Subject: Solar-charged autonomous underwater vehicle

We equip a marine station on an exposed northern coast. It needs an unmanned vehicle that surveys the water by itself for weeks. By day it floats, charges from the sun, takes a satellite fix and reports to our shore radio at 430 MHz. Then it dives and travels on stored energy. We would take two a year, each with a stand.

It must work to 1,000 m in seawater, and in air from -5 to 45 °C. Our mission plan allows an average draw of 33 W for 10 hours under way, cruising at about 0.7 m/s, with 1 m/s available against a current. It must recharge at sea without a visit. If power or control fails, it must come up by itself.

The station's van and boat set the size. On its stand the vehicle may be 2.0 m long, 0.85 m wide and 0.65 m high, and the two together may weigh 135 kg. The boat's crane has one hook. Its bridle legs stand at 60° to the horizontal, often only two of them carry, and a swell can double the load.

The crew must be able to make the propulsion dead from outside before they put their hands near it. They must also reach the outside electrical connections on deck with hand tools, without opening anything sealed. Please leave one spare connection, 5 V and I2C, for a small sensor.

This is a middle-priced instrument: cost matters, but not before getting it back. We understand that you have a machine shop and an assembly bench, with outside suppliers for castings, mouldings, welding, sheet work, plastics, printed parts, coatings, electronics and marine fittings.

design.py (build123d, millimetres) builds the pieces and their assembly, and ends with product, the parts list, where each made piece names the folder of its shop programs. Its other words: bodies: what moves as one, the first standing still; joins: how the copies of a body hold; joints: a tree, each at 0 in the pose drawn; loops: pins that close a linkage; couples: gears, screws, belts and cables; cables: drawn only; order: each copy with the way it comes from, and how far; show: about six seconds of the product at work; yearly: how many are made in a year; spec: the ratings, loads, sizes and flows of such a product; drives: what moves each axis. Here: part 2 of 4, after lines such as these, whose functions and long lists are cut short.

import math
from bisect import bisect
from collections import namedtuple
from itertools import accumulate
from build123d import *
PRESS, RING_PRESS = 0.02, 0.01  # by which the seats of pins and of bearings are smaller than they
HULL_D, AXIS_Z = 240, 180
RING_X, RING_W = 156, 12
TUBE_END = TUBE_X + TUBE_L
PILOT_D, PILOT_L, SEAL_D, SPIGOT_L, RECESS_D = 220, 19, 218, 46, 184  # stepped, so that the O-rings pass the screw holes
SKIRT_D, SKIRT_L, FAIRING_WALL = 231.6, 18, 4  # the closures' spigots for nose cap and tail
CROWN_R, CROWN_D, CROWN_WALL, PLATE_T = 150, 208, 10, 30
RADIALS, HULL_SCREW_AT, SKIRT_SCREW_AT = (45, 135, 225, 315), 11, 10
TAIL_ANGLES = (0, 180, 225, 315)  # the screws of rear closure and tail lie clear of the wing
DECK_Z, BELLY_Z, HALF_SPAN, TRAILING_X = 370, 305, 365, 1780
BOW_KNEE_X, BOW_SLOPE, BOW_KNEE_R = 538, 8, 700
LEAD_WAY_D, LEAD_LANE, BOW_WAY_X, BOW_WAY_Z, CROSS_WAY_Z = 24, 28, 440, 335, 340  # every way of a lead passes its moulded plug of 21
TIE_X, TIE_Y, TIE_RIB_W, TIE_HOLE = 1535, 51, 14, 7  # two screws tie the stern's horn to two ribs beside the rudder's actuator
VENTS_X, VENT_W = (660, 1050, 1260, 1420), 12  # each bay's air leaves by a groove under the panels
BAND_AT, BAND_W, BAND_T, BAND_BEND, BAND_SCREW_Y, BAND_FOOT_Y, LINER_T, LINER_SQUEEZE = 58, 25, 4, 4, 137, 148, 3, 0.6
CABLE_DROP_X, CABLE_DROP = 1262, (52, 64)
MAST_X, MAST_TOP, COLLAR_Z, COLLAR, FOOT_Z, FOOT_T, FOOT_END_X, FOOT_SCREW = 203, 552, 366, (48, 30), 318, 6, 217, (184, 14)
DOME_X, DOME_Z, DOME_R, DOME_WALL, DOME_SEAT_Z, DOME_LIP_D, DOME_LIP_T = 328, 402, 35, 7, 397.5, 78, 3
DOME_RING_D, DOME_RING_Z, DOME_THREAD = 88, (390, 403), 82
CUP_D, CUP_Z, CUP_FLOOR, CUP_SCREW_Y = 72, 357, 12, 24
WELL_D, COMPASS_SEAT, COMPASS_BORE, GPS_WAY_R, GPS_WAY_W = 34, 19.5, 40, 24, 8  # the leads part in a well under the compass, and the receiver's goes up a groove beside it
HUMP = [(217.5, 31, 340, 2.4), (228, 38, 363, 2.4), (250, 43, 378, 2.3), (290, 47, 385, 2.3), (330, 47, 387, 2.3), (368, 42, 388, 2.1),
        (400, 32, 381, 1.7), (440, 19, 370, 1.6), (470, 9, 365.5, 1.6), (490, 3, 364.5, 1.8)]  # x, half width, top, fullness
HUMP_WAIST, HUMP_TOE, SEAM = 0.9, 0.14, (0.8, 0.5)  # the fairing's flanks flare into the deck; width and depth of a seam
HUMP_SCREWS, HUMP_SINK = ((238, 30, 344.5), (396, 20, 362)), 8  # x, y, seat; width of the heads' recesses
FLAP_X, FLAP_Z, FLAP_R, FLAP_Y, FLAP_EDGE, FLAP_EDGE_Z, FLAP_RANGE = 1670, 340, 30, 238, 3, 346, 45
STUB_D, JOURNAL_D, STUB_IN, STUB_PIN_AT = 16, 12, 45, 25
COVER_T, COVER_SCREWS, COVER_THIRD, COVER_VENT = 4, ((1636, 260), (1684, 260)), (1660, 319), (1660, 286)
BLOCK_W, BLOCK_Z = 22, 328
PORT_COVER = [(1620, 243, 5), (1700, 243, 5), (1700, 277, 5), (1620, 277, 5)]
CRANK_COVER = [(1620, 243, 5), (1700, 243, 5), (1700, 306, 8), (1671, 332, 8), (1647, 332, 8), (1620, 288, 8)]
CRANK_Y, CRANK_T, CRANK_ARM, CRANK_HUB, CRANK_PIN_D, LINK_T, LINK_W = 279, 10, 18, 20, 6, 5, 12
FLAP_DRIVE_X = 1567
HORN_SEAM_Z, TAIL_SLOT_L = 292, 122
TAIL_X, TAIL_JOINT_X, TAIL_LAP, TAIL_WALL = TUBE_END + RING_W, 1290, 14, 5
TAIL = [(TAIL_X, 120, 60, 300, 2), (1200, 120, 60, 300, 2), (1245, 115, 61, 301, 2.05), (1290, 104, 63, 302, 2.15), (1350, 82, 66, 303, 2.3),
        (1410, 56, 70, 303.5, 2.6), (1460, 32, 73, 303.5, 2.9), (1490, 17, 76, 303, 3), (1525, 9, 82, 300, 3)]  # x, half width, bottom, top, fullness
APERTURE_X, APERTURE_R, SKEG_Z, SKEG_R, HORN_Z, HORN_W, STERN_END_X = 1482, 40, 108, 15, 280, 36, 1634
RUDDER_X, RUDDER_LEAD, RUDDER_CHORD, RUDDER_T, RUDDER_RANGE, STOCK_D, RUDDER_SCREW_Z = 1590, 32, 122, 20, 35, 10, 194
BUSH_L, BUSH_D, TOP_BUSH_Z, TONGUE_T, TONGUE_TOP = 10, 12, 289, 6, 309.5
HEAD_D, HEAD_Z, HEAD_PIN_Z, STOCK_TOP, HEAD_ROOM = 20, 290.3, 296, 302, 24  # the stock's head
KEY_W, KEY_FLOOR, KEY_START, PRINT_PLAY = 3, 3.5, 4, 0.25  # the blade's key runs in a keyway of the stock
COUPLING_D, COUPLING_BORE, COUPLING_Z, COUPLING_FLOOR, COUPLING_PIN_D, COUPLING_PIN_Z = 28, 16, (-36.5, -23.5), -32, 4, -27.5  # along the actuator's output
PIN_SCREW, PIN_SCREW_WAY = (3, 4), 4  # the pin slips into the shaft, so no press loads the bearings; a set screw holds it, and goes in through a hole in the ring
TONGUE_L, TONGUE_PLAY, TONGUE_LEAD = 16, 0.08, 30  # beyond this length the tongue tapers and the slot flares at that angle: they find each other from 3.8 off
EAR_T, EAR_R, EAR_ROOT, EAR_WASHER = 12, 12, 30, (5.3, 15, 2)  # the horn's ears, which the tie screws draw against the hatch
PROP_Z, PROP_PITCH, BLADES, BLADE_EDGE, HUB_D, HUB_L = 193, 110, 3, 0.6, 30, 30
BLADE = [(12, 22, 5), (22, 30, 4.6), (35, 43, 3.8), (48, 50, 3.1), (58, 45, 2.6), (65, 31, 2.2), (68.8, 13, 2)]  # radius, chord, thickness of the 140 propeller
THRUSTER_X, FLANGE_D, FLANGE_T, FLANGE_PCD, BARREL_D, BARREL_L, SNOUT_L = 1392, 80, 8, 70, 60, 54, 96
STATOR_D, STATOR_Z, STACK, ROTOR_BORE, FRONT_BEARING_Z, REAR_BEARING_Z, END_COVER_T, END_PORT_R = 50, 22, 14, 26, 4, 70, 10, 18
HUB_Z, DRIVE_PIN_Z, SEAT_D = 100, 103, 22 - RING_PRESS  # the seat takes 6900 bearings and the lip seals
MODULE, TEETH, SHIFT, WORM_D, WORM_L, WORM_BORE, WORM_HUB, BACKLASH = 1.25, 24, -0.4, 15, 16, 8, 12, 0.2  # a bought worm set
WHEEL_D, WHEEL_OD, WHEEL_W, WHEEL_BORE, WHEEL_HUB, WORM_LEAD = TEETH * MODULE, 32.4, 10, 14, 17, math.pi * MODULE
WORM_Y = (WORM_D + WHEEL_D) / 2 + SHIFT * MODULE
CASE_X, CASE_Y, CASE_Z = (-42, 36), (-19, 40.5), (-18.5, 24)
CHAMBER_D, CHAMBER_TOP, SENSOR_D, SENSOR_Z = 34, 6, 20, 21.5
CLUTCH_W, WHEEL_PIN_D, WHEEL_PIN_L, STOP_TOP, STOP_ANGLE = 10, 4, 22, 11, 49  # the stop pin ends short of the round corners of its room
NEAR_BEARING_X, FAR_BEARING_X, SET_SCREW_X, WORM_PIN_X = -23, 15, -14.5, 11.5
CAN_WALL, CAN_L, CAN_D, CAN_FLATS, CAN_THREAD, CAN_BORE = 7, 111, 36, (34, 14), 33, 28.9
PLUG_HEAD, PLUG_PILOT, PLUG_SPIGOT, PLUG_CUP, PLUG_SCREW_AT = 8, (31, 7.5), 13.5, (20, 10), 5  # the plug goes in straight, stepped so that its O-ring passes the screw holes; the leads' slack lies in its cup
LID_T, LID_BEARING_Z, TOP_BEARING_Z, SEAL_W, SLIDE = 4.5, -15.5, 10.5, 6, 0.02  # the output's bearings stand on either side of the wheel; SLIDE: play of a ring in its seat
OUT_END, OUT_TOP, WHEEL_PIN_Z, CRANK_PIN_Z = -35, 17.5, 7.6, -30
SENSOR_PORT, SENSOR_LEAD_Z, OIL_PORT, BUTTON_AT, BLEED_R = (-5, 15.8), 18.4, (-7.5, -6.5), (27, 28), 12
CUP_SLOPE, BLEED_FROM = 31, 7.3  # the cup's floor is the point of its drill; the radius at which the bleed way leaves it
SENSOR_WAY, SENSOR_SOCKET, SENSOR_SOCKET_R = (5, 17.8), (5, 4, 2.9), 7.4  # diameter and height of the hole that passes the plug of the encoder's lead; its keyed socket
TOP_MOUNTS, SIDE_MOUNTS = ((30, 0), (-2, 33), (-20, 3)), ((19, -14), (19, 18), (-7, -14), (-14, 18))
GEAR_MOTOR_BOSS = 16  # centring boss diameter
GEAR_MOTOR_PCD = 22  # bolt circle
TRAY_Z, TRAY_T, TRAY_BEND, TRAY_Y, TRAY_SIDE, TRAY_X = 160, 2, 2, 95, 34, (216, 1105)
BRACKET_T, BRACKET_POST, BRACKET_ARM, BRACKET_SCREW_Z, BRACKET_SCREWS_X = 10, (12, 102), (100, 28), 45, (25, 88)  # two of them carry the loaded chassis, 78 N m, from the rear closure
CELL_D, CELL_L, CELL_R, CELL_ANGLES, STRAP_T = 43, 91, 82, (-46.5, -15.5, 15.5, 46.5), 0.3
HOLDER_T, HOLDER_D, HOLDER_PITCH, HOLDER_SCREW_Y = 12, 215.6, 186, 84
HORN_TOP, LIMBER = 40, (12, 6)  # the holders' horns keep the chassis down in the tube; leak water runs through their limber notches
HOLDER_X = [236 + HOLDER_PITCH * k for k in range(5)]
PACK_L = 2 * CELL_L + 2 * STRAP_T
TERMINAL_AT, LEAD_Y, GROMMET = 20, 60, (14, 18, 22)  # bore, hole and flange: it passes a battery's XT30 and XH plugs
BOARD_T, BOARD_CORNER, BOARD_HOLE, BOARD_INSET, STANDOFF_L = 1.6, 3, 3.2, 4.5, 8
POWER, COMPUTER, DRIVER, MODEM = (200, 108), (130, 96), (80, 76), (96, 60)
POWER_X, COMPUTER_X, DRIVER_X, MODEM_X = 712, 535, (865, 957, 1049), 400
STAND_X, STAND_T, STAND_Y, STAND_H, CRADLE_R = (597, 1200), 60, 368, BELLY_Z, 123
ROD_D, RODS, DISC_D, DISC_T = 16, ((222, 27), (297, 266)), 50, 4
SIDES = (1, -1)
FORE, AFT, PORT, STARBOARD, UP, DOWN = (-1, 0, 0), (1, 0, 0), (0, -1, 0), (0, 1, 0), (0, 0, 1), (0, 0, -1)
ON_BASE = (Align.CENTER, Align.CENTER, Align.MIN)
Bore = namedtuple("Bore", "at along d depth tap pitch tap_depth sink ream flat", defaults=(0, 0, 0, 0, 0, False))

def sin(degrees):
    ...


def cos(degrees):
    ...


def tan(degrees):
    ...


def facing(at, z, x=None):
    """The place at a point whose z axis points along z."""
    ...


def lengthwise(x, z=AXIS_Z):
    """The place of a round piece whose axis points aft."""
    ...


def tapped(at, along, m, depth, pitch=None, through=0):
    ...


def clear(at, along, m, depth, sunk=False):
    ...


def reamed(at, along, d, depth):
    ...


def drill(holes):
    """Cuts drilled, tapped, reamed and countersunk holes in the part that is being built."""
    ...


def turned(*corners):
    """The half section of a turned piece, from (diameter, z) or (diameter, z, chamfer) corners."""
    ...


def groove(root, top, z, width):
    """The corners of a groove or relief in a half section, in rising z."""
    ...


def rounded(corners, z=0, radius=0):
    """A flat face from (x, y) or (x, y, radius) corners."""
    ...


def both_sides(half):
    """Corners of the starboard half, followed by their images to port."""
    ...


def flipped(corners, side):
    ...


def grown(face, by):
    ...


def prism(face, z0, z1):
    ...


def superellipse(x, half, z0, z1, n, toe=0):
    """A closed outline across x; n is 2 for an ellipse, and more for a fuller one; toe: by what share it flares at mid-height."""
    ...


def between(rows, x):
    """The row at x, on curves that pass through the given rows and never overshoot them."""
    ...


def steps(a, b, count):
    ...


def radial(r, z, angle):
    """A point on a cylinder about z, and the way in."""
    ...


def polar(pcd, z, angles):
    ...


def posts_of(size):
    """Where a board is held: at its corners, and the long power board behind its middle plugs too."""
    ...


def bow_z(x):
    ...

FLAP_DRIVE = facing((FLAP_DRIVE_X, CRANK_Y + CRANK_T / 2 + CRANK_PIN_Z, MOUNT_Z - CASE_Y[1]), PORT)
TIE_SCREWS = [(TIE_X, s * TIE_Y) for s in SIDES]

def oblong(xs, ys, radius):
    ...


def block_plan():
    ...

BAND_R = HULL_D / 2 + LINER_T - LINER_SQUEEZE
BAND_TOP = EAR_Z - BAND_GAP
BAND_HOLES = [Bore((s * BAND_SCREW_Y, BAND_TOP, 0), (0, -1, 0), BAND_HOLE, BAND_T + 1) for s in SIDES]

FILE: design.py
def make_hull_band():
    outer = BAND_R + BAND_T
    half = [(BAND_R, -BAND_R, BAND_R), (BAND_R, BAND_TOP, BAND_BEND + BAND_T), (BAND_FOOT_Y, BAND_TOP), (BAND_FOOT_Y, BAND_TOP - BAND_T), (outer, BAND_TOP - BAND_T, BAND_BEND), (outer, -outer, outer)]
    with BuildPart() as band:
        extrude(rounded([*half, *((-c[0], *c[1:]) for c in reversed(half))]), BAND_W / 2, both=True)
        drill(BAND_HOLES)
    return band.part


# ---------------------------------------------------------------- antennas
HUMP_HOLES = [*(h for x, y, seat in HUMP_SCREWS for s in SIDES for h in (Bore((x, s * y, seat), UP, HUMP_SINK, 50, flat=True), clear((x, s * y, seat), DOWN, 4, 30))),
              *(h for s in SIDES for h in (Bore((DOME_X, s * CUP_SCREW_Y, CUP_Z - 6), DOWN, 8, 30, flat=True), clear((DOME_X, s * CUP_SCREW_Y, CUP_Z - 6), UP, 4, 7)))]
CUP_HOLES = [tapped((0, s * CUP_SCREW_Y, 0), UP, 4, 7.2) for s in SIDES]
FOOT_HOLES = [tapped((MAST_X, 0, FOOT_T), DOWN, 12, 9, 1, through=9), *(clear((FOOT_SCREW[0], s * FOOT_SCREW[1], FOOT_T), DOWN, 4, FOOT_T + 1) for s in SIDES)]


def make_dome_fairing():
    with BuildPart() as fairing:
        sections = []
        for x in [HUMP[0][0] + d for d in (0, 4, 9)] + steps(HUMP[0][0] + 16, HUMP[-1][0], 20):
            _, half, top, n = between(HUMP, x)
            middle = bow_z(x) - 2
            sections.append(superellipse(x, HUMP_WAIST * half, 2 * middle - top, top, n, HUMP_TOE))
        add(Solid.make_loft(sections))
        with Locations((DOME_X, 0, 330)):
            Cone(DOME_RING_D / 2 + 2, DOME_RING_D / 2, DOME_RING_Z[0] - 0.8 - 330, align=ON_BASE)
        split(bisect_by=Plane((BOW_KNEE_X, 0, DECK_Z), z_dir=(-sin(BOW_SLOPE), 0, cos(BOW_SLOPE))))
        with BuildSketch(Plane.XZ):  # the seam along the crown, ahead of the dome
            with BuildLine():
                crown = Spline(*((x, between(HUMP, x)[2] - SEAM[1]) for x in steps(HUMP[1][0], DOME_X - CUP_D / 2, 8)))
                Polyline(crown @ 1, crown @ 1 + Vector(0, 8), crown @ 0 + Vector(0, 30), crown @ 0)
            make_face()
        extrude(amount=SEAM[0] / 2, both=True, mode=Mode.SUBTRACT)
        drill([Bore((DOME_X, 0, CUP_Z), UP, CUP_D + 0.6, 50, flat=True), Bore((DOME_X, 0, CUP_Z), DOWN, LEAD_WAY_D, 30), *HUMP_HOLES])
        x, y, seat = HUMP_SCREWS[0]
        with Locations(*((x, s * (y + HUMP_SINK / 2), seat) for s in SIDES)):  # the front recesses open through the steep flank, and leave no thin lip
            Box(HUMP_SINK, HUMP_SINK, 30, align=ON_BASE, mode=Mode.SUBTRACT)
    return fairing.part


def cup_blank():
    top, flange, bore = DOME_SEAT_Z - CUP_Z, DOME_RING_Z[0] - 0.5 - CUP_Z, 2 * (DOME_R - DOME_WALL)
    with BuildPart() as cup:
        revolve(turned((10, 0), (CUP_D, 0, 1), (CUP_D, flange), (DOME_THREAD, flange, 0.6), (DOME_THREAD, top - 2, 0.6), (2 * DOME_R, top - 2), (2 * DOME_R, top), (bore, top, 0.3),
                       (bore, top - 8), (COMPASS_BORE, top - 8, 0.5), (COMPASS_BORE, COMPASS_SEAT), (WELL_D, COMPASS_SEAT), (WELL_D, CUP_FLOOR), (10, CUP_FLOOR)), Axis.Z)
    return cup.part


def gps_way():
    return oblong((WELL_D / 2 - GPS_WAY_W, GPS_WAY_R), (-GPS_WAY_W / 2, GPS_WAY_W / 2), 3.4)


def make_antenna_housing():
    with BuildPart() as cup:
        add(cup_blank())
        add(prism(gps_way(), CUP_FLOOR, DOME_SEAT_Z - CUP_Z), mode=Mode.SUBTRACT)
        drill(CUP_HOLES)
    return cup.part


DOME_FLAT = (6, DOME_Z - DOME_SEAT_Z + math.sqrt((DOME_R - DOME_WALL) ** 2 - 6 ** 2))  # the middle of the inside is drilled flat


def make_dome():
    rise, inner, flat = DOME_Z - DOME_SEAT_Z, DOME_R - DOME_WALL, Vector(DOME_FLAT)
    with BuildPart() as dome:
        with BuildSketch(Plane.XZ):
            with BuildLine():
                CenterArc((0, rise), DOME_R, 0, 90)
                Polyline((DOME_R, rise), (DOME_R, DOME_LIP_T), (DOME_LIP_D / 2, DOME_LIP_T), (DOME_LIP_D / 2, 0), (inner, 0), (inner, rise))
                TangentArc((inner, rise), flat, tangent=(0, 1))
                Polyline(flat, (0, flat.Y), (0, rise + DOME_R))
            make_face()
        revolve(axis=Axis.Z)
    return dome.part


def make_dome_ring():
    high, lip = DOME_RING_Z[1] - DOME_RING_Z[0], DOME_SEAT_Z + DOME_LIP_T - DOME_RING_Z[0]
    with BuildPart() as ring:
        revolve(turned((DOME_THREAD, 0), (DOME_RING_D, 0, 0.5), (DOME_RING_D, high, 2), (2 * DOME_R + 1, high, 0.4), (2 * DOME_R + 1, lip), (DOME_THREAD - 1.1, lip),
                       (DOME_THREAD - 1.1, lip - 3.5), (DOME_THREAD, lip - 3.5)), Axis.Z)
    return ring.part


def make_mast_foot():
    with BuildPart() as foot:
        with BuildSketch() as plan:
            add(rounded(both_sides([(150, 0, 30), (FOOT_END_X, 44, 7)])))
        extrude(amount=FOOT_T)
        fillet(foot.edges().group_by(Axis.Z)[-1], 3)
        drill(FOOT_HOLES)
    return foot.part


def collar_plan():
    return rounded([(-COLLAR[0] / 2 - 7, 0, 9), (0, -COLLAR[1] / 2 - 3.5, 20), (COLLAR[0] / 2 + 7, 0, 9), (0, COLLAR[1] / 2 + 3.5, 20)])


FEED_BORE, FEED_Z, SOCKET_D, FERRULE_L, COAX_D = 6, 340, 12, 8, 2.5  # the feed's chamber in the stem is potted
SPIGOT_Z, RADIATOR_Z, RADIATOR_D = COLLAR_Z - 15, FEED_Z + 6, 3
QUARTER_WAVE, RADIATOR_ROOM = 142, 2  # the rod over the collar, tuned to 430 MHz in the mast's nylon, and the room over its tip
RADIATOR_L = COLLAR_Z - RADIATOR_Z + QUARTER_WAVE


def stem_blank():
    top, floor = (z - FOOT_Z - FOOT_T for z in (COLLAR_Z, FEED_Z))
    with BuildPart() as stem:
        revolve(turned((FEED_BORE, -FOOT_T), (12, -FOOT_T, 0.6), (12, -1.6), (10.6, -1.6), (10.6, 0), (20, 0, 0.4), (20, top - 22), (27, top - 22, 1), (27, top - 13), (COLLAR[0] + 2, top - 1.5), (COLLAR[0] + 2, top),
                       (SOCKET_D, top, 0.5), (SOCKET_D, floor), (FEED_BORE, floor)), Axis.Z)
    return stem.part


def make_mast_stem():
    with BuildPart() as stem:
        add(stem_blank())
        add(prism(collar_plan(), -10, 60), mode=Mode.INTERSECT)
    return stem.part


def make_mast():
    tall = MAST_TOP - COLLAR_Z
    with BuildPart() as mast:
        for z, length, width in ((5, 34, 22), (tall, 14, 11)):
            with BuildSketch(Plane.XY.offset(z)):
                Ellipse(length / 2, width / 2)
        loft()
        fillet(mast.edges().group_by(Axis.Z)[-1], 3)
        add(prism(collar_plan(), 0, 6))
        with Locations((0, 0, SPIGOT_Z - COLLAR_Z)):
            Cylinder(SOCKET_D / 2 - 0.15, COLLAR_Z - SPIGOT_Z, align=ON_BASE)
            Cylinder(1.7, COLLAR_Z - SPIGOT_Z + QUARTER_WAVE + RADIATOR_ROOM, align=ON_BASE, mode=Mode.SUBTRACT)
    return mast.part


def make_radiator():
    with BuildPart() as rod:
        Cylinder(RADIATOR_D / 2, RADIATOR_L, align=ON_BASE)
    return rod.part


# ---------------------------------------------------------------- flap
FLAP_HOLES = [h for s in SIDES for h in (reamed((0, s * FLAP_Y, 0), (0, -s, 0), STUB_D, STUB_IN + 2), Bore((0, s * (FLAP_Y - STUB_PIN_AT), -FLAP_R), UP, 4, FLAP_R + 21))]
SHOULDER = COVER_SCREWS[0][1] - BLOCK_W / 2 - 0.3 - FLAP_Y
STUB_HOLE = Bore((STUB_D / 2, 0, -STUB_PIN_AT), FORE, 4, STUB_D + 1)
SHAFT_HOLE = Bore((0, JOURNAL_D / 2, CRANK_Y + CRANK_T / 2 - FLAP_Y), PORT, 3, JOURNAL_D + 1)
CRANK_CROSS_HOLE = Bore((CRANK_HUB / 2, 0, CRANK_T / 2), FORE, 3, CRANK_HUB + 1)
FLAP_DRIVE_AT = Vector(FLAP_DRIVE_X, CRANK_Y, FLAP_DRIVE.position.Z)
LINK_RUN = Vector(FLAP_X, CRANK_Y, FLAP_Z) - FLAP_DRIVE_AT
LINK_Y = CRANK_Y + CRANK_T + 0.5
BLOCK_HOLES = [clear((x, y, DECK_Z - COVER_T), DOWN, 4, 40) for x, y in COVER_SCREWS]
BLOCK_BORE = reamed((FLAP_X, COVER_SCREWS[0][1] - BLOCK_W / 2, FLAP_Z), STARBOARD, JOURNAL_D + 0.1, BLOCK_W + 3)
PORT_COVER_HOLES = [clear((x, -y, COVER_T), DOWN, 4, COVER_T + 1, sunk=True) for x, y in COVER_SCREWS]
CRANK_COVER_HOLES = [clear((x, y, COVER_T), DOWN, 4, COVER_T + 1, sunk=True) for x, y in (*COVER_SCREWS, COVER_THIRD)] + [Bore((*COVER_VENT, COVER_T), DOWN, 4, COVER_T + 1)]


def flap_section():
    chord, edge = TRAILING_X - FLAP_X, FLAP_EDGE_Z - FLAP_Z
    with BuildSketch() as section:
        with BuildLine():
            CenterArc((0, 0), FLAP_R, 90, 180)
            for s in SIDES:
                TangentArc((0, s * FLAP_R), (chord, edge + s * FLAP_EDGE / 2), tangent=(1, 0))
            Line((chord, edge + FLAP_EDGE / 2), (chord, edge - FLAP_EDGE / 2))
        make_face()
    return section.sketch.face()


def make_flap():
    with BuildPart() as flap:
        extrude(Plane.XZ * flap_section(), FLAP_Y, both=True)
        drill(FLAP_HOLES)
    return flap.part


def stub(length):
    return turned((0, -STUB_IN), (STUB_D - 0.04, -STUB_IN, 1), (STUB_D - 0.04, SHOULDER, 0.4), (JOURNAL_D - 0.02, SHOULDER), (JOURNAL_D - 0.02, length, 0.6), (0, length))


def make_flap_pivot():
    with BuildPart() as pivot:
        revolve(stub(SHOULDER + BLOCK_W - 1), Axis.Z)
        drill([STUB_HOLE])
    return pivot.part


def make_flap_shaft():
    with BuildPart() as shaft:
        revolve(stub(CRANK_Y + CRANK_T - FLAP_Y), Axis.Z)
        drill([STUB_HOLE, SHAFT_HOLE])
    return shaft.part


def make_pivot_block():
    with BuildPart() as block:
        add(prism(block_plan(), BLOCK_Z, DECK_Z - COVER_T))
        drill([*BLOCK_HOLES, BLOCK_BORE])
    return block.part


def make_pivot_cover():
    with BuildPart() as cover:
        extrude(rounded(flipped(PORT_COVER, -1)), COVER_T)
        drill(PORT_COVER_HOLES)
    return cover.part


def make_crank_cover():
    with BuildPart() as cover:
        extrude(rounded(CRANK_COVER), COVER_T)
        drill(CRANK_COVER_HOLES)
    return cover.part


CRANK_HOLES = [reamed((0, y, CRANK_T), DOWN, d, CRANK_T + 2)._replace(sink=d + 0.8) for y, d in ((0, JOURNAL_D), (CRANK_ARM, CRANK_PIN_D))]
CRANK_PIN_SINK = Bore((0, CRANK_ARM, 0), UP, CRANK_PIN_D - 0.2, 1, sink=CRANK_PIN_D + 0.8)
LINK_HOLES = [reamed((x, 0, LINK_T), DOWN, CRANK_PIN_D + 0.1, LINK_T + 2) for x in (0, LINK_RUN.length)]


def crank_plan():
    hub, end = CRANK_HUB / 2, LINK_W / 2
    lean = math.degrees(math.asin((hub - end) / CRANK_ARM))
    with BuildSketch() as plan:
        with BuildLine():
            low = ThreePointArc((-hub * cos(lean), hub * sin(lean)), (0, -hub), (hub * cos(lean), hub * sin(lean)))
            high = CenterArc((0, CRANK_ARM), end, lean, 180 - 2 * lean)
            Line(low @ 1, high @ 0)
            Line(high @ 1, low @ 0)
        make_face()
    return plan.sketch.face()


def make_crank():
    with BuildPart() as crank:
        extrude(crank_plan(), CRANK_T, dir=UP)
        drill(CRANK_HOLES)
        drill([CRANK_PIN_SINK])
        drill([CRANK_CROSS_HOLE])
    return crank.part


CLIP_AT, PIN_END, PIN_HEAD = LINK_T + 0.8, LINK_T + 4, (9, 1.5)


def make_crank_pin():
    head, seat, journal = -CRANK_T - PIN_HEAD[1], CRANK_PIN_D + 0.03, CRANK_PIN_D - 0.01
    with BuildPart() as pin:  # the groove takes a DIN 6799 clip of size 5
        revolve(turned((0, head), (PIN_HEAD[0], head, 0.3), (PIN_HEAD[0], -CRANK_T), (seat, -CRANK_T), (seat, -0.5), (journal, 0), *groove(5, journal, CLIP_AT, 0.8), (journal, PIN_END, 0.4), (0, PIN_END)), Axis.Z)
    return pin.part


def link_plan():
    with BuildSketch(Location((LINK_RUN.length / 2, 0))) as plan:
        SlotCenterToCenter(LINK_RUN.length, LINK_W)
    return plan.sketch.face()


def make_flap_link():
    with BuildPart() as link:
        extrude(link_plan(), LINK_T, dir=UP)
        drill(LINK_HOLES)
    return link.part


# ---------------------------------------------------------------- tail, rudder and propeller
TAIL_HOLES = [clear((TAIL_X + SKIRT_SCREW_AT, HULL_D / 2 * cos(a), AXIS_Z + HULL_D / 2 * sin(a)), (0, -cos(a), -sin(a)), 4, 6, sunk=True) for a in TAIL_ANGLES]
THRUSTER = lengthwise(THRUSTER_X, PROP_Z)
MOUNT_ANGLES, END_COVER_ANGLES = (90, 210, 330), (30, 150, 270)
INSERT_HOLES = [Bore((THRUSTER_X + FLANGE_T, y, PROP_Z + z), AFT, 5, 10) for y, z, _ in polar(FLANGE_PCD, 0, MOUNT_ANGLES)]
STERN_HOLES = [reamed((RUDDER_X, 0, TOP_BUSH_Z), DOWN, BUSH_D, 12), reamed((RUDDER_X, 0, SKEG_Z - 2 * SKEG_R), UP, BUSH_D, 2 * SKEG_R + 3)]
RUDDER_Z = (SKEG_Z + 1, HORN_Z - 1.5)
STOCK_Z = (SKEG_Z - 11, STOCK_TOP)
KEYWAY_Z = RUDDER_Z[1] - KEY_START - STOCK_Z[0]
COUPLING_HOLES = [reamed((0, COUPLING_D / 2, COUPLING_PIN_Z), PORT, COUPLING_PIN_D + 0.04, COUPLING_D + 2), Bore((COUPLING_D / 2, 0, COUPLING_PIN_Z), FORE, PIN_SCREW_WAY, 8)]
HEAD_HOLE = Bore((HEAD_D / 2, 0, HEAD_PIN_Z - HEAD_Z), FORE, 3, HEAD_D + 1)
STOCK_PIN_HOLE = Bore((STOCK_D / 2, 0, HEAD_PIN_Z - STOCK_Z[0]), FORE, 3, STOCK_D + 1)
TONGUE_FOOT = BELLY_Z - 0.5 - HEAD_Z
STOCK_HOLE = tapped((0, STOCK_D / 2, RUDDER_SCREW_Z - STOCK_Z[0]), PORT, 4, 13, through=13)


def tail_loft(x0, x1, wall=lambda x: 0):
    sections = []
    for x in steps(x0, x1, max(round((x1 - x0) / 14), 3)):
        (_, half, z0, z1, n), lean = between(TAIL, x), between(TAIL, x + 1)[1] - between(TAIL, x)[1]
        sections.append(superellipse(x, half - wall(x) * math.hypot(1, lean), z0 + wall(x), z1 - wall(x), n))
    return Solid.make_loft(sections)


def make_tail_cone():
    thickening = [(TAIL_X - 1, TAIL_WALL), (TAIL_JOINT_X - 45, TAIL_WALL), (TAIL_JOINT_X - 10, TAIL_WALL + 3.5), (TAIL_JOINT_X + 20, TAIL_WALL + 3.5)]
    with BuildPart() as cone:
        add(tail_loft(TAIL_X, TAIL_JOINT_X))
        add(tail_loft(TAIL_JOINT_X - 6, TAIL_JOINT_X + TAIL_LAP, lambda x: TAIL_WALL + 0.25))
        add(tail_loft(TAIL_X - 1, TAIL_JOINT_X + TAIL_LAP + 1, lambda x: between(thickening, x)[1]), mode=Mode.SUBTRACT)
        with Locations(lengthwise(TAIL_X)):
            Cylinder(HULL_D / 2 - FAIRING_WALL, SKIRT_L + 1, align=ON_BASE, mode=Mode.SUBTRACT)
        with BuildSketch(Location((CABLE_DROP_X - 4 + (CABLE_DROP[0] - TAIL_SLOT_L) / 2, 0, 270))):  # open to the front, so that the tail slides on past the leads
            RectangleRounded(TAIL_SLOT_L, CABLE_DROP[1], 8)
        extrude(amount=40, mode=Mode.SUBTRACT)
        drill([*TAIL_HOLES, Bore((1225, 0, 55), UP, 10, 16)])  # the tail floods
    return cone.part


def make_stern():
    seat, top = THRUSTER_X + FLANGE_T, BELLY_Z - 0.5
    with BuildPart() as stern:
        add(tail_loft(TAIL_JOINT_X, TAIL[-1][0]))
        with BuildPart() as horn:
            plan = rounded(both_sides([(1440, HORN_W / 2 - 4, 4), (STERN_END_X, HORN_W / 2, HORN_W / 2 - 1)]))
            add(prism(plan, HORN_Z, top))
            fillet(horn.edges().group_by(Axis.Z)[0], 3)
            with BuildSketch(Plane.XY.offset(HORN_SEAM_Z)):  # the seam round the horn
                add(grown(plan, 1))
                add(grown(plan, -SEAM[1]), mode=Mode.SUBTRACT)
            extrude(amount=SEAM[0] / 2, both=True, mode=Mode.SUBTRACT)
        with BuildPart() as ears:
            with BuildSketch(Plane.XY.offset(BELLY_Z - EAR_T)):
                add(rounded(both_sides([(TIE_X - EAR_ROOT, 0), (TIE_X - EAR_R, TIE_Y + EAR_R, EAR_R), (TIE_X + EAR_R, TIE_Y + EAR_R, EAR_R), (TIE_X + EAR_ROOT, 0)])))
                with Locations(*TIE_SCREWS):
                    Circle(TIE_HOLE / 2, mode=Mode.SUBTRACT)
            extrude(amount=EAR_T)
            chamfer(ears.faces().sort_by(Axis.Z)[-1].outer_wire().edges(), 1)
        heel, toe = Vector(1440, 0, 90), Vector(STERN_END_X - SKEG_R, 0, SKEG_Z - SKEG_R + 3)
        with BuildPart() as skeg:
            with Locations(facing(heel, toe - heel)):
                Cylinder(SKEG_R, (toe - heel).length + SKEG_R, align=ON_BASE)
            fillet(skeg.edges().filter_by(GeomType.CIRCLE).sort_by(Axis.X)[-1], SKEG_R - 1)
        with BuildSketch(Plane.XZ):
            add(rounded([(APERTURE_X, SKEG_Z, APERTURE_R), (1700, SKEG_Z), (1700, HORN_Z), (APERTURE_X, HORN_Z, APERTURE_R)]))
        extrude(amount=60, both=True, mode=Mode.SUBTRACT)
        with BuildPart(mode=Mode.SUBTRACT):
            add(tail_loft(TAIL_JOINT_X - 1, 1456, lambda x: TAIL_WALL))
            with Locations((seat, 0, PROP_Z)):
                Box(100, 200, FLANGE_D + 6, align=(Align.MIN, Align.CENTER, Align.CENTER), mode=Mode.SUBTRACT)  # the thruster's bulkhead
        drill([Bore((seat, 0, PROP_Z), AFT, BARREL_D + 0.6, BARREL_L - FLANGE_T + 1, flat=True), Bore((seat, 0, PROP_Z), AFT, HUB_D + 0.5, 100),
               Bore((VENTS_X[-1], 0, top), DOWN, 5, 10), Bore((RUDDER_X, 0, TOP_BUSH_Z), UP, HEAD_ROOM, 20, flat=True), *INSERT_HOLES, *STERN_HOLES])
    return stern.part

def foil(lead, chord, thick, edge):
    """A NACA four-digit section with a blunt trailing edge, its nose at -lead."""
    spots = [(1 - cos(a)) / 2 for a in steps(0, 180, 12)]
    half = [(chord * t - lead, 5 * thick * (0.2969 * t ** 0.5 - 0.126 * t - 0.3516 * t ** 2 + 0.2843 * t ** 3 - 0.1036 * t ** 4) + edge / 2 * t) for t in spots]
    with BuildSketch() as section:
        with BuildLine():
            skin = Spline(*both_sides(half[::-1]))
            Line(skin @ 1, skin @ 0)
        make_face()
    return section.sketch.face()


def make_rudder():
    with BuildPart() as rudder:
        extrude(foil(RUDDER_LEAD, RUDDER_CHORD, RUDDER_T, 2), RUDDER_Z[1] - RUDDER_Z[0], dir=UP)
        Cylinder(STOCK_D / 2 + PRINT_PLAY, RUDDER_Z[1] - RUDDER_Z[0], align=ON_BASE, mode=Mode.SUBTRACT)
        with Locations((0, KEY_FLOOR + 0.3, 0)):
            Box(KEY_W - 2 * PRINT_PLAY, KEY_W, RUDDER_Z[1] - RUDDER_Z[0] - 2 * KEY_START, align=(Align.CENTER, Align.MIN, Align.MIN))
        drill([clear((0, RUDDER_T / 2 + 0.2, RUDDER_SCREW_Z - RUDDER_Z[0]), PORT, 4, 8, sunk=True)])
    return rudder.part


def make_rudder_stock():
    length = STOCK_Z[1] - STOCK_Z[0]
    with BuildPart() as stock:
        revolve(turned((0, 0), (STOCK_D, 0, 0.8), (STOCK_D, length, 0.8), (0, length)), Axis.Z)
        with BuildSketch(Plane.XZ.offset(-KEY_FLOOR)):  # open below, as the stock goes in from above
            SlotCenterPoint((0, 0), (0, KEYWAY_Z), KEY_W)
        extrude(amount=KEY_W, dir=STARBOARD, mode=Mode.SUBTRACT)
        drill([STOCK_HOLE, STOCK_PIN_HOLE])
    return stock.part


def head_blank():
    top, bore, floor = TONGUE_TOP - HEAD_Z, STOCK_D + 0.02, STOCK_TOP + 0.3 - HEAD_Z
    with BuildPart() as head:
        revolve(turned((bore, 0, 0.4), (HEAD_D, 0, 0.5), (HEAD_D, top, 0.5), (0, top), (0, floor), (bore, floor)), Axis.Z)
    return head.part


def tongue_plan():
    flank, end = (TONGUE_T - TONGUE_PLAY) / 2, HEAD_D / 2 + 1
    nose = flank - (end - TONGUE_L / 2) * tan(TONGUE_LEAD)
    return rounded(both_sides([(-end, nose), (-TONGUE_L / 2, flank), (TONGUE_L / 2, flank), (end, nose)]))


def make_stock_head():
    with BuildPart() as head:
        add(head_blank())
        with BuildSketch(Plane.XY.offset(TONGUE_FOOT)):
            Rectangle(HEAD_D + 4, HEAD_D + 4)
            add(tongue_plan(), mode=Mode.SUBTRACT)
        extrude(amount=HEAD_D, mode=Mode.SUBTRACT)
        drill([HEAD_HOLE])
    return head.part


def coupling_blank():
    bottom, top = COUPLING_Z
    with BuildPart() as coupling:
        revolve(turned((0, bottom), (COUPLING_D, bottom, 0.5), (COUPLING_D, top, 0.5), (COUPLING_BORE, top, 0.4), (COUPLING_BORE, COUPLING_FLOOR), (0, COUPLING_FLOOR)), Axis.Z)
    return coupling.part


def coupling_slot():
    flank, end = TONGUE_T / 2, COUPLING_D / 2 + 4
    mouth = flank + (end - TONGUE_L / 2) * tan(TONGUE_LEAD)
    return rounded(both_sides([(-end, mouth, 2.5), (-TONGUE_L / 2, flank), (TONGUE_L / 2, flank), (end, mouth, 2.5)]))


def make_rudder_coupling():
    with BuildPart() as coupling:
        add(coupling_blank())
        add(prism(coupling_slot(), COUPLING_Z[0], COUPLING_FLOOR + 0.2), mode=Mode.SUBTRACT)  # takes the stock's tongue
        drill(COUPLING_HOLES)
    return coupling.part


def make_propeller():
    with BuildPart() as blade:  # left-handed, so that going ahead tightens the spinner; each section lies at its pitch angle
        for r, chord, thick in BLADE:
            with BuildSketch(Plane((r, 0, HUB_L / 2), x_dir=(0, 2 * math.pi * r, -PROP_PITCH), z_dir=AFT)):
                with BuildLine():
                    for s in SIDES:
                        back = ThreePointArc((s * (chord / 2 - BLADE_EDGE), s * BLADE_EDGE), (0, s * thick / 2), (-s * (chord / 2 - BLADE_EDGE), s * BLADE_EDGE))
                        ThreePointArc(back @ 1, (-s * chord / 2, 0), (-s * (chord / 2 - BLADE_EDGE), -s * BLADE_EDGE))
                make_face()
        loft()
    with BuildPart() as propeller:
        Cylinder(HUB_D / 2, HUB_L, align=ON_BASE)
        with PolarLocations(0, BLADES):
            add(blade.part)
        Cylinder(5.1, HUB_L, align=ON_BASE, mode=Mode.SUBTRACT)
        with BuildSketch(Plane.YZ):  # the drive pin's slot
            SlotCenterToCenter(2 * (DRIVE_PIN_Z - HUB_Z), 3.05, rotation=90)
        extrude(amount=10.5, both=True, mode=Mode.SUBTRACT)
    return propeller.part


SPINNER_L, SPINNER_THREAD = 28, 16
SPINNER_HOLE = tapped((0, 0, 0), UP, 8, SPINNER_THREAD + 2)


def make_spinner():
    with BuildPart() as spinner:
        with BuildSketch(Plane.XZ):
            with BuildLine():
                Polyline((0, SPINNER_L), (0, 0), (HUB_D / 2, 0), (HUB_D / 2, SPINNER_L - HUB_D / 2))
                CenterArc((0, SPINNER_L - HUB_D / 2), HUB_D / 2, 0, 90)
            make_face()
        revolve(axis=Axis.Z)
        drill([SPINNER_HOLE])
    return spinner.part


# ---------------------------------------------------------------- thruster
THRUSTER_HOLES = [*(clear(p, UP, 4, FLANGE_T + 1) for p in polar(FLANGE_PCD, 0, MOUNT_ANGLES)), *(tapped(p, UP, 4, 10, through=10) for p in polar(FLANGE_PCD, 0, END_COVER_ANGLES))]
END_BLEED, END_BUTTON = tapped((END_PORT_R + 2, 0, -END_COVER_T), UP, 4, 7, through=21), tapped((-END_PORT_R - 2, 0, -END_COVER_T), UP, 4, 7.5)
END_COVER_HOLES = [*(clear(p, UP, 4, END_COVER_T + 1) for p in polar(FLANGE_PCD, -END_COVER_T, MOUNT_ANGLES + END_COVER_ANGLES)), END_BLEED, END_BUTTON,
                   *(tapped((0, s * END_PORT_R, -END_COVER_T), UP, 10, 10, 1, through=21) for s in SIDES)]
DRIVE_PIN_HOLE = reamed((5, 0, DRIVE_PIN_Z), FORE, 3 - PRESS, 12)
END_SEAL_Z, ROTOR_Z, STATOR_ROOM = 4, STATOR_Z - 2, STATOR_Z + STACK + 8


def make_thruster_housing():
    with BuildPart() as housing:
        revolve(turned((FLANGE_D, 0, 0.5), (FLANGE_D, FLANGE_T, 0.5), (BARREL_D, FLANGE_T), (BARREL_D, BARREL_L, 2), (HUB_D, BARREL_L), (HUB_D, SNOUT_L, 0.6),
                       (SEAT_D, SNOUT_L, 0.6), (SEAT_D, SNOUT_L - 7.5), (19, SNOUT_L - 7.5), (19, REAR_BEARING_Z + 6), (SEAT_D, REAR_BEARING_Z + 6), (SEAT_D, REAR_BEARING_Z - 1), (24, REAR_BEARING_Z - 3),
                       (24, STATOR_ROOM, 0.5), (47.6, STATOR_ROOM), (47.6, STATOR_Z + STACK), (STATOR_D + 0.05, STATOR_Z + STACK), (STATOR_D + 0.05, 14), (52, 12), (52, 0, 1)), Axis.Z)
        drill(THRUSTER_HOLES)
    return housing.part


def make_thruster_cover():
    inner = FRONT_BEARING_Z + 6
    with BuildPart() as cover:
        revolve(turned((0, -END_COVER_T), (FLANGE_D, -END_COVER_T, 0.8), (FLANGE_D, 0, 0.4), (51.95, 0), *groove(48.8, 51.95, END_SEAL_Z, 2.7), (51.95, inner, 0.8),
                       (SEAT_D, inner, 0.4), (SEAT_D, FRONT_BEARING_Z), (19, FRONT_BEARING_Z), (19, 1), (0, 1)), Axis.Z)
        drill(END_COVER_HOLES)
    return cover.part


def make_propeller_shaft():
    front, rear, end = FRONT_BEARING_Z + 6.1, REAR_BEARING_Z, HUB_Z + HUB_L
    with BuildPart() as shaft:
        revolve(turned((0, 3), (10, 3, 0.5), (10, front), (13, front, 0.3), (13, ROTOR_Z - 0.5), (ROTOR_BORE - 0.04, ROTOR_Z - 0.5, 0.5), (ROTOR_BORE - 0.04, ROTOR_Z + STACK + 4), (29, ROTOR_Z + STACK + 4),
                       (29, ROTOR_Z + STACK + 7, 0.5), (13, ROTOR_Z + STACK + 7), (13, rear, 0.3), (10, rear), (10, end - 3, 0.8), (6.4, end - 3), (6.4, end - 0.5), (8, end - 0.5), (8, end + SPINNER_THREAD, 0.8), (0, end + SPINNER_THREAD)), Axis.Z)
        drill([DRIVE_PIN_HOLE])
    return shaft.part


# ---------------------------------------------------------------- actuator of rudder and flap
BEARINGS = {"6900": (10, 22, 6), "6901": (12, 24, 6), "6001": (12, 28, 8), "608": (8, 22, 7)}
LID_SCREWS = [(s * x, y) for x, y in ((14.5, -14.5), (19.5, 6.5)) for s in SIDES]
LID_END, WHEEL_FOOT = CASE_Z[0] - LID_T, LID_BEARING_Z + BEARINGS["6001"][2]
NEAR_END, FAR_END, TOP_BEARING_END = NEAR_BEARING_X + BEARINGS["6901"][2], FAR_BEARING_X + BEARINGS["608"][2], TOP_BEARING_Z + BEARINGS["6900"][2]
CASE_LID_HOLES = [tapped((x, y, CASE_Z[0]), UP, 3, 6.5) for x, y in LID_SCREWS]
FILL_HOLE = tapped((SET_SCREW_X, WORM_Y, CASE_Z[0]), UP, 5, 10, through=11)  # the worm's set screw is reached through it, and the oil goes in
BUTTON_HOLE = tapped((*BUTTON_AT, CASE_Z[0]), UP, 4, 7.5)
CASE_TOP_HOLES = [tapped((x, y, CASE_Z[1]), DOWN, 4, 7.5) for x, y in TOP_MOUNTS]
CASE_SIDE_HOLES = [tapped((x, CASE_Y[1], z), PORT, 4, 8.5) for x, z in SIDE_MOUNTS]
CASE_PORTS = [*(tapped((CASE_X[0], *p), AFT, 10, 10, 1) for p in (SENSOR_PORT, OIL_PORT)), Bore((CASE_X[0], *OIL_PORT), AFT, 5, 30), Bore((CASE_X[0], SENSOR_PORT[0], SENSOR_WAY[1]), AFT, SENSOR_WAY[0], 37)]
CAN_SEAL_D, CAN_TAP = 30, 9.5
WORM_BORES = [(CAN_THREAD - 1, -29.8, 0), (CAN_SEAL_D, NEAR_BEARING_X, 0.7), (BEARINGS["6901"][1] + SLIDE, NEAR_END + 0.1, 0.5),
              (BEARINGS["608"][1] + SLIDE, FAR_END + 0.1, 0.4), (16, FAR_END + 2, 0)]  # diameter, the x at which it ends, and the width of its 30 degree lead-in
TOP_SEAT_D = BEARINGS["6900"][1] + SLIDE
LID_HOLES = [clear((x, y, LID_END), UP, 3, LID_T + 1, sunk=True) for x, y in LID_SCREWS]
CAN_HOLES = [clear(p, UP, 3, CAN_WALL + 1, sunk=True) for p in polar(GEAR_MOTOR_PCD, 0, RADIALS)]
OIL_HOLES = [Bore((s * 7.2, 0, 2.9), (s * cos(31), 0, sin(31)), 1.5, 7.8) for s in SIDES]  # from the boss's bore past the gearbox's face, to the motor's room
BLEED_HOLE = tapped((0, BLEED_R, PLUG_HEAD), DOWN, 4, 6.5, through=8)
BLEED_WAY = Bore((0, BLEED_FROM, (PLUG_CUP[0] / 2 - BLEED_FROM) * tan(CUP_SLOPE) - PLUG_CUP[1]), (0, sin(CUP_SLOPE), cos(CUP_SLOPE)), 2, 10)  # square to the cup's floor, where the air gathers
PLUG_HOLES = [*(Bore((s * 13, 0, PLUG_HEAD), DOWN, 4, 3.5) for s in SIDES), BLEED_HOLE, BLEED_WAY]  # for a pin spanner against the gland's torque, and to bleed the motor's room
PLUG_SCREW_HOLES = [tapped(*radial((PLUG_PILOT[0] - 0.05) / 2, -PLUG_SCREW_AT, a), 3, 6.5) for a in (0, 180)]
CAN_END_HOLES = [clear(*radial(CAN_D / 2, CAN_L - PLUG_SCREW_AT, a), 3, 4, sunk=True) for a in (0, 180)]
WORM_COLLAR = 15.5
WORM_HOLES = [tapped((WORM_COLLAR / 2, 0, SET_SCREW_X), FORE, 4, 6.5, through=7), Bore((WORM_BORE / 2, 0, WORM_PIN_X), FORE, 3, WORM_BORE + 1)]
STOP_PIN_HOLE = reamed((0, WHEEL_HUB / 2, WHEEL_PIN_Z), PORT, WHEEL_PIN_D - PRESS, WHEEL_HUB + 2)
OUTPUT_HOLES = [STOP_PIN_HOLE, Bore((JOURNAL_D / 2, 0, CRANK_PIN_Z), FORE, 3, JOURNAL_D + 1)]
RUDDER_SHAFT_HOLES = [STOP_PIN_HOLE, reamed((0, JOURNAL_D / 2, COUPLING_PIN_Z), PORT, COUPLING_PIN_D + SLIDE, JOURNAL_D + 2),
                      tapped((JOURNAL_D / 2, 0, COUPLING_PIN_Z), FORE, PIN_SCREW[0], 5.5, through=6.5)]
RUDDER_SHAFT_END = COUPLING_FLOOR + 0.3
LID_SEAL_Z, CAN_SEAL_Z, PLUG_SEAL_Z, SMALL_GROOVE = -16.8, 2.2, -12, 2


def case_plan():
    return oblong(CASE_X, CASE_Y, 1.5)


def stop_plan():
    """The room of the output shaft's pin, whose two straight walls are the stops."""
    apex = WHEEL_PIN_D / 2 / sin(STOP_ANGLE)
    left, right = ((s * CHAMBER_D * sin(STOP_ANGLE), apex - CHAMBER_D * cos(STOP_ANGLE)) for s in (-1, 1))
    with BuildSketch() as plan:
        Polygon((0, apex), left, (0, -CHAMBER_D), right, align=None)
        Circle(CHAMBER_D / 2 - 0.2, mode=Mode.INTERSECT)
        fillet([v for v in plan.vertices() if v.Y < 0], 3.4)
        Circle(SENSOR_D / 2 + 0.1)
    return plan.sketch.face()


def worm_bores():
    """The half section of the worm's stepped bore."""
    corners, start = [(0, CASE_X[0]), (CAN_THREAD, CASE_X[0]), (CAN_THREAD, CASE_X[0] + CAN_TAP)], CASE_X[0] + CAN_TAP
    for d, end, lead in WORM_BORES:
        corners += [*([(d + 2 * lead, start)] if lead and d + 2 * lead < corners[-1][0] else []), (d, start + lead / tan(30)), (d, end)]
        start = end
    return turned(*corners, (0, start))


def make_actuator_case():
    with BuildPart() as case:
        add(prism(case_plan(), *CASE_Z))
        revolve(turned((0, CASE_Z[0]), (CHAMBER_D + 1.6, CASE_Z[0]), (CHAMBER_D, CASE_Z[0] + 0.8 / tan(30)), (CHAMBER_D, CHAMBER_TOP), (TOP_SEAT_D + 0.8, CHAMBER_TOP), (TOP_SEAT_D, CHAMBER_TOP + 0.4 / tan(30)),
                       (TOP_SEAT_D, TOP_BEARING_END + 0.1), (SENSOR_D + 0.2, TOP_BEARING_END + 0.1), (SENSOR_D + 0.2, SENSOR_Z), (0, SENSOR_Z)), Axis.Z, mode=Mode.SUBTRACT)
        add(prism(stop_plan(), CHAMBER_TOP - 1, STOP_TOP), mode=Mode.SUBTRACT)
        add(Solid.revolve(worm_bores(), 360, Axis.Z).moved(facing((0, WORM_Y, 0), AFT)), mode=Mode.SUBTRACT)
        for h in CASE_PORTS:
            drill([h])
        drill([*CASE_LID_HOLES, FILL_HOLE, BUTTON_HOLE, *CASE_TOP_HOLES, *CASE_SIDE_HOLES])
    return case.part


def lid_blank():
    face, land, seat, seal = CASE_Z[0], CHAMBER_D - 0.05, BEARINGS["6001"][1] - RING_PRESS, LID_END + 0.5 + SEAL_W
    with BuildPart() as lid:
        revolve(turned((SEAT_D, LID_END, 0.5), (56, LID_END), (56, face), (land, face), *groove(CHAMBER_D - 2.4, land, LID_SEAL_Z, SMALL_GROOVE), (land, WHEEL_FOOT, 1),
                       (seat, WHEEL_FOOT, 0.4), (seat, LID_BEARING_Z), (20, LID_BEARING_Z), (20, seal), (SEAT_D, seal)), Axis.Z)
    return lid.part


def lid_plan():
    half = [(24, CASE_Y[0], 8), (24, 9.5, 4), (9, -CASE_Y[0], 4)]  # its corners clear the filling plug
    return rounded([*half, *((-c[0], *c[1:]) for c in reversed(half))])


def make_actuator_lid():
    with BuildPart() as lid:
        add(lid_blank())
        add(prism(lid_plan(), LID_END - 1, 0), mode=Mode.INTERSECT)
        drill(LID_HOLES)
    return lid.part


def can_blank():
    neck, land, (pilot, deep), floor = NEAR_BEARING_X - CASE_X[0], CAN_SEAL_D - 0.05, PLUG_PILOT, CAN_L - PLUG_SPIGOT - 0.5
    with BuildPart() as can:  # the nose bottoms in the case and backs the worm's bearing
        revolve(turned((GEAR_MOTOR_BOSS + 0.1, 0), (land, 0, 0.4), *groove(CAN_SEAL_D - 2.4, land, CAN_SEAL_Z, SMALL_GROOVE), (land, 5.4), (31.6, 7), (31.6, neck - 8.5), (CAN_THREAD, neck - 7.8), (CAN_THREAD, neck - 1.8),
                       (31.6, neck - 1.8), (31.6, neck + 0.2), (CAN_D, neck + 0.2, 0.4), (CAN_D, CAN_L, 0.4), (pilot, CAN_L, 0.6), (pilot, CAN_L - deep), (CAN_SEAL_D, CAN_L - deep - 1.4), (CAN_SEAL_D, floor), (CAN_BORE, floor),
                       (CAN_BORE, CAN_WALL), (GEAR_MOTOR_BOSS + 0.1, CAN_WALL, 0.3)), Axis.Z)
    return can.part


def flats_plan():
    return oblong((-CAN_D / 2 - 1, CAN_D / 2 + 1), (-CAN_FLATS[0] / 2, CAN_FLATS[0] / 2), 0)


def make_motor_can():
    with BuildPart() as can:
        add(can_blank())
        with BuildSketch(Plane.XY.offset(CAN_L - CAN_FLATS[1])):  # flats for a spanner
            Rectangle(CAN_D + 4, CAN_D + 4)
            add(flats_plan(), mode=Mode.SUBTRACT)
        extrude(amount=CAN_FLATS[1], mode=Mode.SUBTRACT)
        drill(CAN_HOLES + OIL_HOLES + CAN_END_HOLES)
    return can.part


def make_can_plug():
    land, pilot, deep, (cup, floor) = CAN_SEAL_D - 0.05, PLUG_PILOT[0] - 0.05, PLUG_PILOT[1], PLUG_CUP
    with BuildPart() as plug:
        revolve(turned((10, (cup - 10) / 2 * tan(CUP_SLOPE) - floor), (cup, -floor), (cup, -PLUG_SPIGOT), (land, -PLUG_SPIGOT, 0.4), *groove(CAN_SEAL_D - 2.4, land, PLUG_SEAL_Z, SMALL_GROOVE), (land, -deep - 0.5), (pilot, 0.3 - deep), (pilot, 0),
                       (CAN_D, 0), (CAN_D, PLUG_HEAD, 0.8), (10, PLUG_HEAD)), Axis.Z)
        for h in PLUG_HOLES + PLUG_SCREW_HOLES:
            drill([h])
    return plug.part


WORM_SOCKET = (6.02, -11.5)  # diameter and end of the hole for the motor's shaft


def make_worm_shaft():
    hub, journal = NEAR_BEARING_X - 0.5, WORM_BORE - 0.01
    with BuildPart() as shaft:
        revolve(turned((WORM_SOCKET[0], hub, 0.3), (12, hub, 0.4), (12, NEAR_END), (WORM_COLLAR, NEAR_END, 0.2), (WORM_COLLAR, NEAR_END + 5.5, 0.3), (11.4, NEAR_END + 5.5), (11.4, -WORM_L / 2, 0.2),
                       (journal, -WORM_L / 2), (journal, FAR_END, 0.8), (0, FAR_END), (0, WORM_SOCKET[1] + 2.2), (5.8, WORM_SOCKET[1] + 0.5), (5.8, WORM_SOCKET[1]), WORM_SOCKET), Axis.Z)
        drill(WORM_HOLES)
    return shaft.part


def worm():
    root, top = WORM_D / 2 - 1.25 * MODULE, WORM_D / 2 + MODULE + 0.3
    gap = Face(Wire.make_polygon([(r, 0, s * (WORM_LEAD / 4 + (r - WORM_D / 2) * tan(20))) for r, s in ((root, -1), (top, -1), (top, 1), (root, 1))]))
    turn = Solid.sweep(gap, Wire([Edge.make_helix(WORM_LEAD, WORM_LEAD, WORM_D / 2)]), is_frenet=True)
    with BuildPart() as screw_gear:
        Cylinder(WORM_D / 2 + MODULE, WORM_L, rotation=(0, 0, 100))
        for k in range(-3, 3):
            add(turn.moved(Location((0, 0, (k - 0.25) * WORM_LEAD))), mode=Mode.SUBTRACT)
        with Locations((0, 0, WORM_L / 2)):
            Cylinder(WORM_HUB / 2 - 0.1, FAR_BEARING_X - WORM_L / 2, align=ON_BASE)
        Hole(WORM_BORE / 2)
        drill([Bore((WORM_HUB / 2, 0, WORM_PIN_X), FORE, 3, WORM_HUB + 1)])
    return screw_gear.part


def worm_wheel():
    """Its teeth are throated: each gap is an involute's, swept along the helix of a hob that is a little larger than the worm."""
    pitch, hob_y, wrap = WHEEL_D / 2, WORM_Y + 4, 90
    base, root, throat = pitch * cos(20), pitch + (SHIFT - 1.25) * MODULE, WORM_D / 2 - MODULE
    involute = lambda r: math.sqrt(max(r * r / base / base - 1, 0)) - math.acos(min(base / r, 1))
    half = lambda r: (math.pi / 2 - 2 * SHIFT * tan(20)) / TEETH + BACKLASH / WHEEL_D - involute(pitch) + involute(r)
    spot = lambda r, s: (hob_y - r * math.cos(half(r)), 0, s * r * math.sin(half(r)))
    with BuildLine() as gap:
        flanks = [Spline(*(spot(r, s) for r in steps(base, WHEEL_OD / 2 + 1.5, 5))) for s in SIDES]
        Line(flanks[0] @ 1, flanks[1] @ 1)
        Polyline(flanks[0] @ 0, *(spot(root, s) for s in SIDES), flanks[1] @ 0)
    lead = WORM_LEAD * (hob_y - pitch) / (WORM_Y - pitch)
    cut = Solid.sweep(Face(gap.wire()), Wire([Edge.make_helix(lead, lead * wrap / 360, hob_y - pitch)]), is_frenet=True)
    cut = cut.moved(facing((0, hob_y, 0), AFT, PORT) * Location((0, 0, -lead * wrap / 720), (0, 0, -wrap / 2)))
    with BuildPart() as wheel:
        with BuildSketch(Plane.XZ):
            add(Plane.XZ.to_local_coords(turned((WHEEL_BORE + 0.02, WHEEL_FOOT, 0.3), (WHEEL_HUB, WHEEL_FOOT), (WHEEL_HUB, -WHEEL_W / 2), (WHEEL_OD, -WHEEL_W / 2), (WHEEL_OD, WHEEL_W / 2), (WHEEL_BORE + 0.02, WHEEL_W / 2, 0.5))))
            with Locations((WORM_Y, 0)):
                Circle(throat, mode=Mode.SUBTRACT)
        revolve(axis=Axis.Z)
        add([cut.rotate(Axis.Z, a) for a in steps(0, 360, TEETH)[:-1]], mode=Mode.SUBTRACT)
    return wheel.part


def output_shaft(end, holes):
    """The wheel turns it through a tolerance ring, which slips before a wave on the blade or the flap can hurt the teeth."""
    pilot, seat, lower, upper = WHEEL_FOOT + CLUTCH_W, JOURNAL_D - 0.02, *(BEARINGS[size][0] + RING_PRESS for size in ("6001", "6900"))
    with BuildPart() as shaft:
        revolve(turned((0, end), (seat, end, 0.8), (seat, LID_BEARING_Z - 1), (lower, LID_BEARING_Z), (lower, pilot), (WHEEL_BORE - 0.02, pilot, 0.3), (WHEEL_BORE - 0.02, WHEEL_W / 2), (WHEEL_HUB, WHEEL_W / 2),
                       (WHEEL_HUB, TOP_BEARING_Z - 0.3), (13, TOP_BEARING_Z - 0.3), (13, TOP_BEARING_Z), (upper, TOP_BEARING_Z), (upper, OUT_TOP, 0.5), (6.1, OUT_TOP), (6.1, OUT_TOP - 2.5), (0, OUT_TOP - 2.5)), Axis.Z)
        drill(holes)
    return shaft.part


def make_output_shaft():
    return output_shaft(OUT_END, OUTPUT_HOLES)


def make_rudder_shaft():
    return output_shaft(RUDDER_SHAFT_END, RUDDER_SHAFT_HOLES)


# ---------------------------------------------------------------- chassis and boards
CELLS = [(CELL_R * sin(a), -CELL_R * cos(a)) for a in CELL_ANGLES]
HOLDER_TOP = TRAY_Z - AXIS_Z
CELL_SEAT = (PACK_L - HOLDER_PITCH + HOLDER_T) / 2 + 0.1
HOLDER_HOLES = [tapped((s * HOLDER_SCREW_Y, HOLDER_TOP, 0), (0, -1, 0), 4, 12) for s in SIDES]
BOARDS = [(POWER, POWER_X), (COMPUTER, COMPUTER_X), *((DRIVER, x) for x in DRIVER_X), (MODEM, MODEM_X)]
STANDOFFS = [(x + a, b) for size, x in BOARDS for a, b in posts_of(size)]
HOLDER_SCREWS = [(x, s * HOLDER_SCREW_Y) for x in HOLDER_X for s in SIDES]
GROMMETS = [(x - TERMINAL_AT, LEAD_Y) for x in HOLDER_X[1:]]
PROBES, CATALYST_AT = {"aft leak": (1097, 0), "bow leak": (224, 0)}, (295, 0)  # the bow is the low end in a dive
RECESS_X, SPIGOT_X = TUBE_END + RING_W - PLATE_T, TUBE_END - SPIGOT_L
SIDE_SLOTS = [(x, -HOLDER_TOP) for x in steps(TRAY_X[0] + 46, SPIGOT_X - BRACKET_ARM[0] - 40, 9)]
SIDE_SLOT = (62, 14)
SIDE_HOLES = [clear((SPIGOT_X - x, s * TRAY_Y, -HOLDER_TOP), (0, -s, 0), 5, TRAY_T + 1) for s in SIDES for x in BRACKET_SCREWS_X]
ARM_HOLES = [tapped((-x, 0, BRACKET_T), DOWN, 5, BRACKET_T + 2, through=BRACKET_T + 3) for x in BRACKET_SCREWS_X]
POST_HOLES = [clear((0, s * BRACKET_SCREW_Z, BRACKET_T / 2), FORE, 5, BRACKET_POST[0] + 1) for s in SIDES]


def cell_seat():
    with BuildSketch() as seat:
        with Locations(*CELLS):
            Circle(CELL_D / 2 + 0.3)
        for a, b in zip(CELLS, CELLS[1:]):
            SlotCenterPoint(((a[0] + b[0]) / 2, (a[1] + b[1]) / 2), b, 16)  # room for the straps
    return seat.sketch.face()


def holder_plan():
    with BuildSketch() as plan:
        Circle(HOLDER_D / 2)
        with Locations((0, HORN_TOP)):
            Rectangle(HOLDER_D, HOLDER_D, align=(Align.CENTER, Align.MIN), mode=Mode.SUBTRACT)
        add(oblong((-TRAY_Y - 0.5, TRAY_Y + 0.5), (HOLDER_TOP, HOLDER_D), 4.4), mode=Mode.SUBTRACT)
        with Locations((0, -HOLDER_D / 2)):
            RectangleRounded(LIMBER[0], 2 * LIMBER[1], 4.4, mode=Mode.SUBTRACT)
        with Locations((0, HOLDER_TOP - 18)):
            SlotOverall(60, 18, mode=Mode.SUBTRACT)  # lets gas and warm air along the hull
    return plan.face()


def make_cell_holder():
    with BuildPart() as holder:
        extrude(holder_plan(), HOLDER_T / 2, both=True)
        for z in (-HOLDER_T / 2, HOLDER_T / 2 - CELL_SEAT):
            add(prism(cell_seat(), z, z + CELL_SEAT), mode=Mode.SUBTRACT)
        drill(HOLDER_HOLES)
    return holder.part


def tray_holes():
    """The holes of the chassis' floor as (x, y, diameter)."""
    return [*((x, y, 4.2) for x, y in STANDOFFS), *((x, y, 4.5) for x, y in HOLDER_SCREWS), *((x, y, GROMMET[1]) for x, y in GROMMETS), *((x, y, 8) for x, y in PROBES.values())]


def make_chassis():
    outer = TRAY_BEND + TRAY_T
    half = [(TRAY_Y, 0, outer), (TRAY_Y, TRAY_SIDE), (TRAY_Y - TRAY_T, TRAY_SIDE), (TRAY_Y - TRAY_T, TRAY_T, TRAY_BEND)]
    with BuildPart() as chassis:
        extrude(Plane.YZ.offset(TRAY_X[0]) * rounded([*half, *((-c[0], *c[1:]) for c in reversed(half))]), TRAY_X[1] - TRAY_X[0], dir=AFT)
        with BuildSketch(Plane.XZ):
            with Locations(*SIDE_SLOTS):
                SlotOverall(*SIDE_SLOT)
        extrude(amount=TRAY_Y, both=True, mode=Mode.SUBTRACT)
        drill([*(Bore((x, y, TRAY_T), DOWN, d, 3) for x, y, d in tray_holes()), *SIDE_HOLES])
    return chassis.part


def bracket_plan(root=4.4):
    """A tee: its post stands on the end of the closure's spigot, and its arm lies inside the chassis' side."""
    (post, high), (arm, wide) = BRACKET_POST, BRACKET_ARM
    return rounded(both_sides([(0, high / 2, 1), (-post, high / 2, 1), (-post, wide / 2, root), (-arm, wide / 2, 6)]))


def make_chassis_bracket():
    with BuildPart() as bracket:
        extrude(bracket_plan(), BRACKET_T, dir=UP)
        drill(ARM_HOLES + POST_HOLES)
    return bracket.part


def board(size):
    with BuildPart() as bare:
        with BuildSketch():
            RectangleRounded(*size, BOARD_CORNER)
            with Locations(*posts_of(size)):
                Circle(BOARD_HOLE / 2, mode=Mode.SUBTRACT)
        extrude(amount=BOARD_T)
    return bare.part


def make_power_board():
    return board(POWER)


def make_computer_board():
    return board(COMPUTER)


def make_driver_board():
    return board(DRIVER)


# ---------------------------------------------------------------- stand
ROD_SPOTS = [(s * y, z) for y, z in RODS for s in SIDES]
STAND_HOLES = [clear((y, z, STAND_T), DOWN, 8, STAND_T + 1) for y, z in ROD_SPOTS]
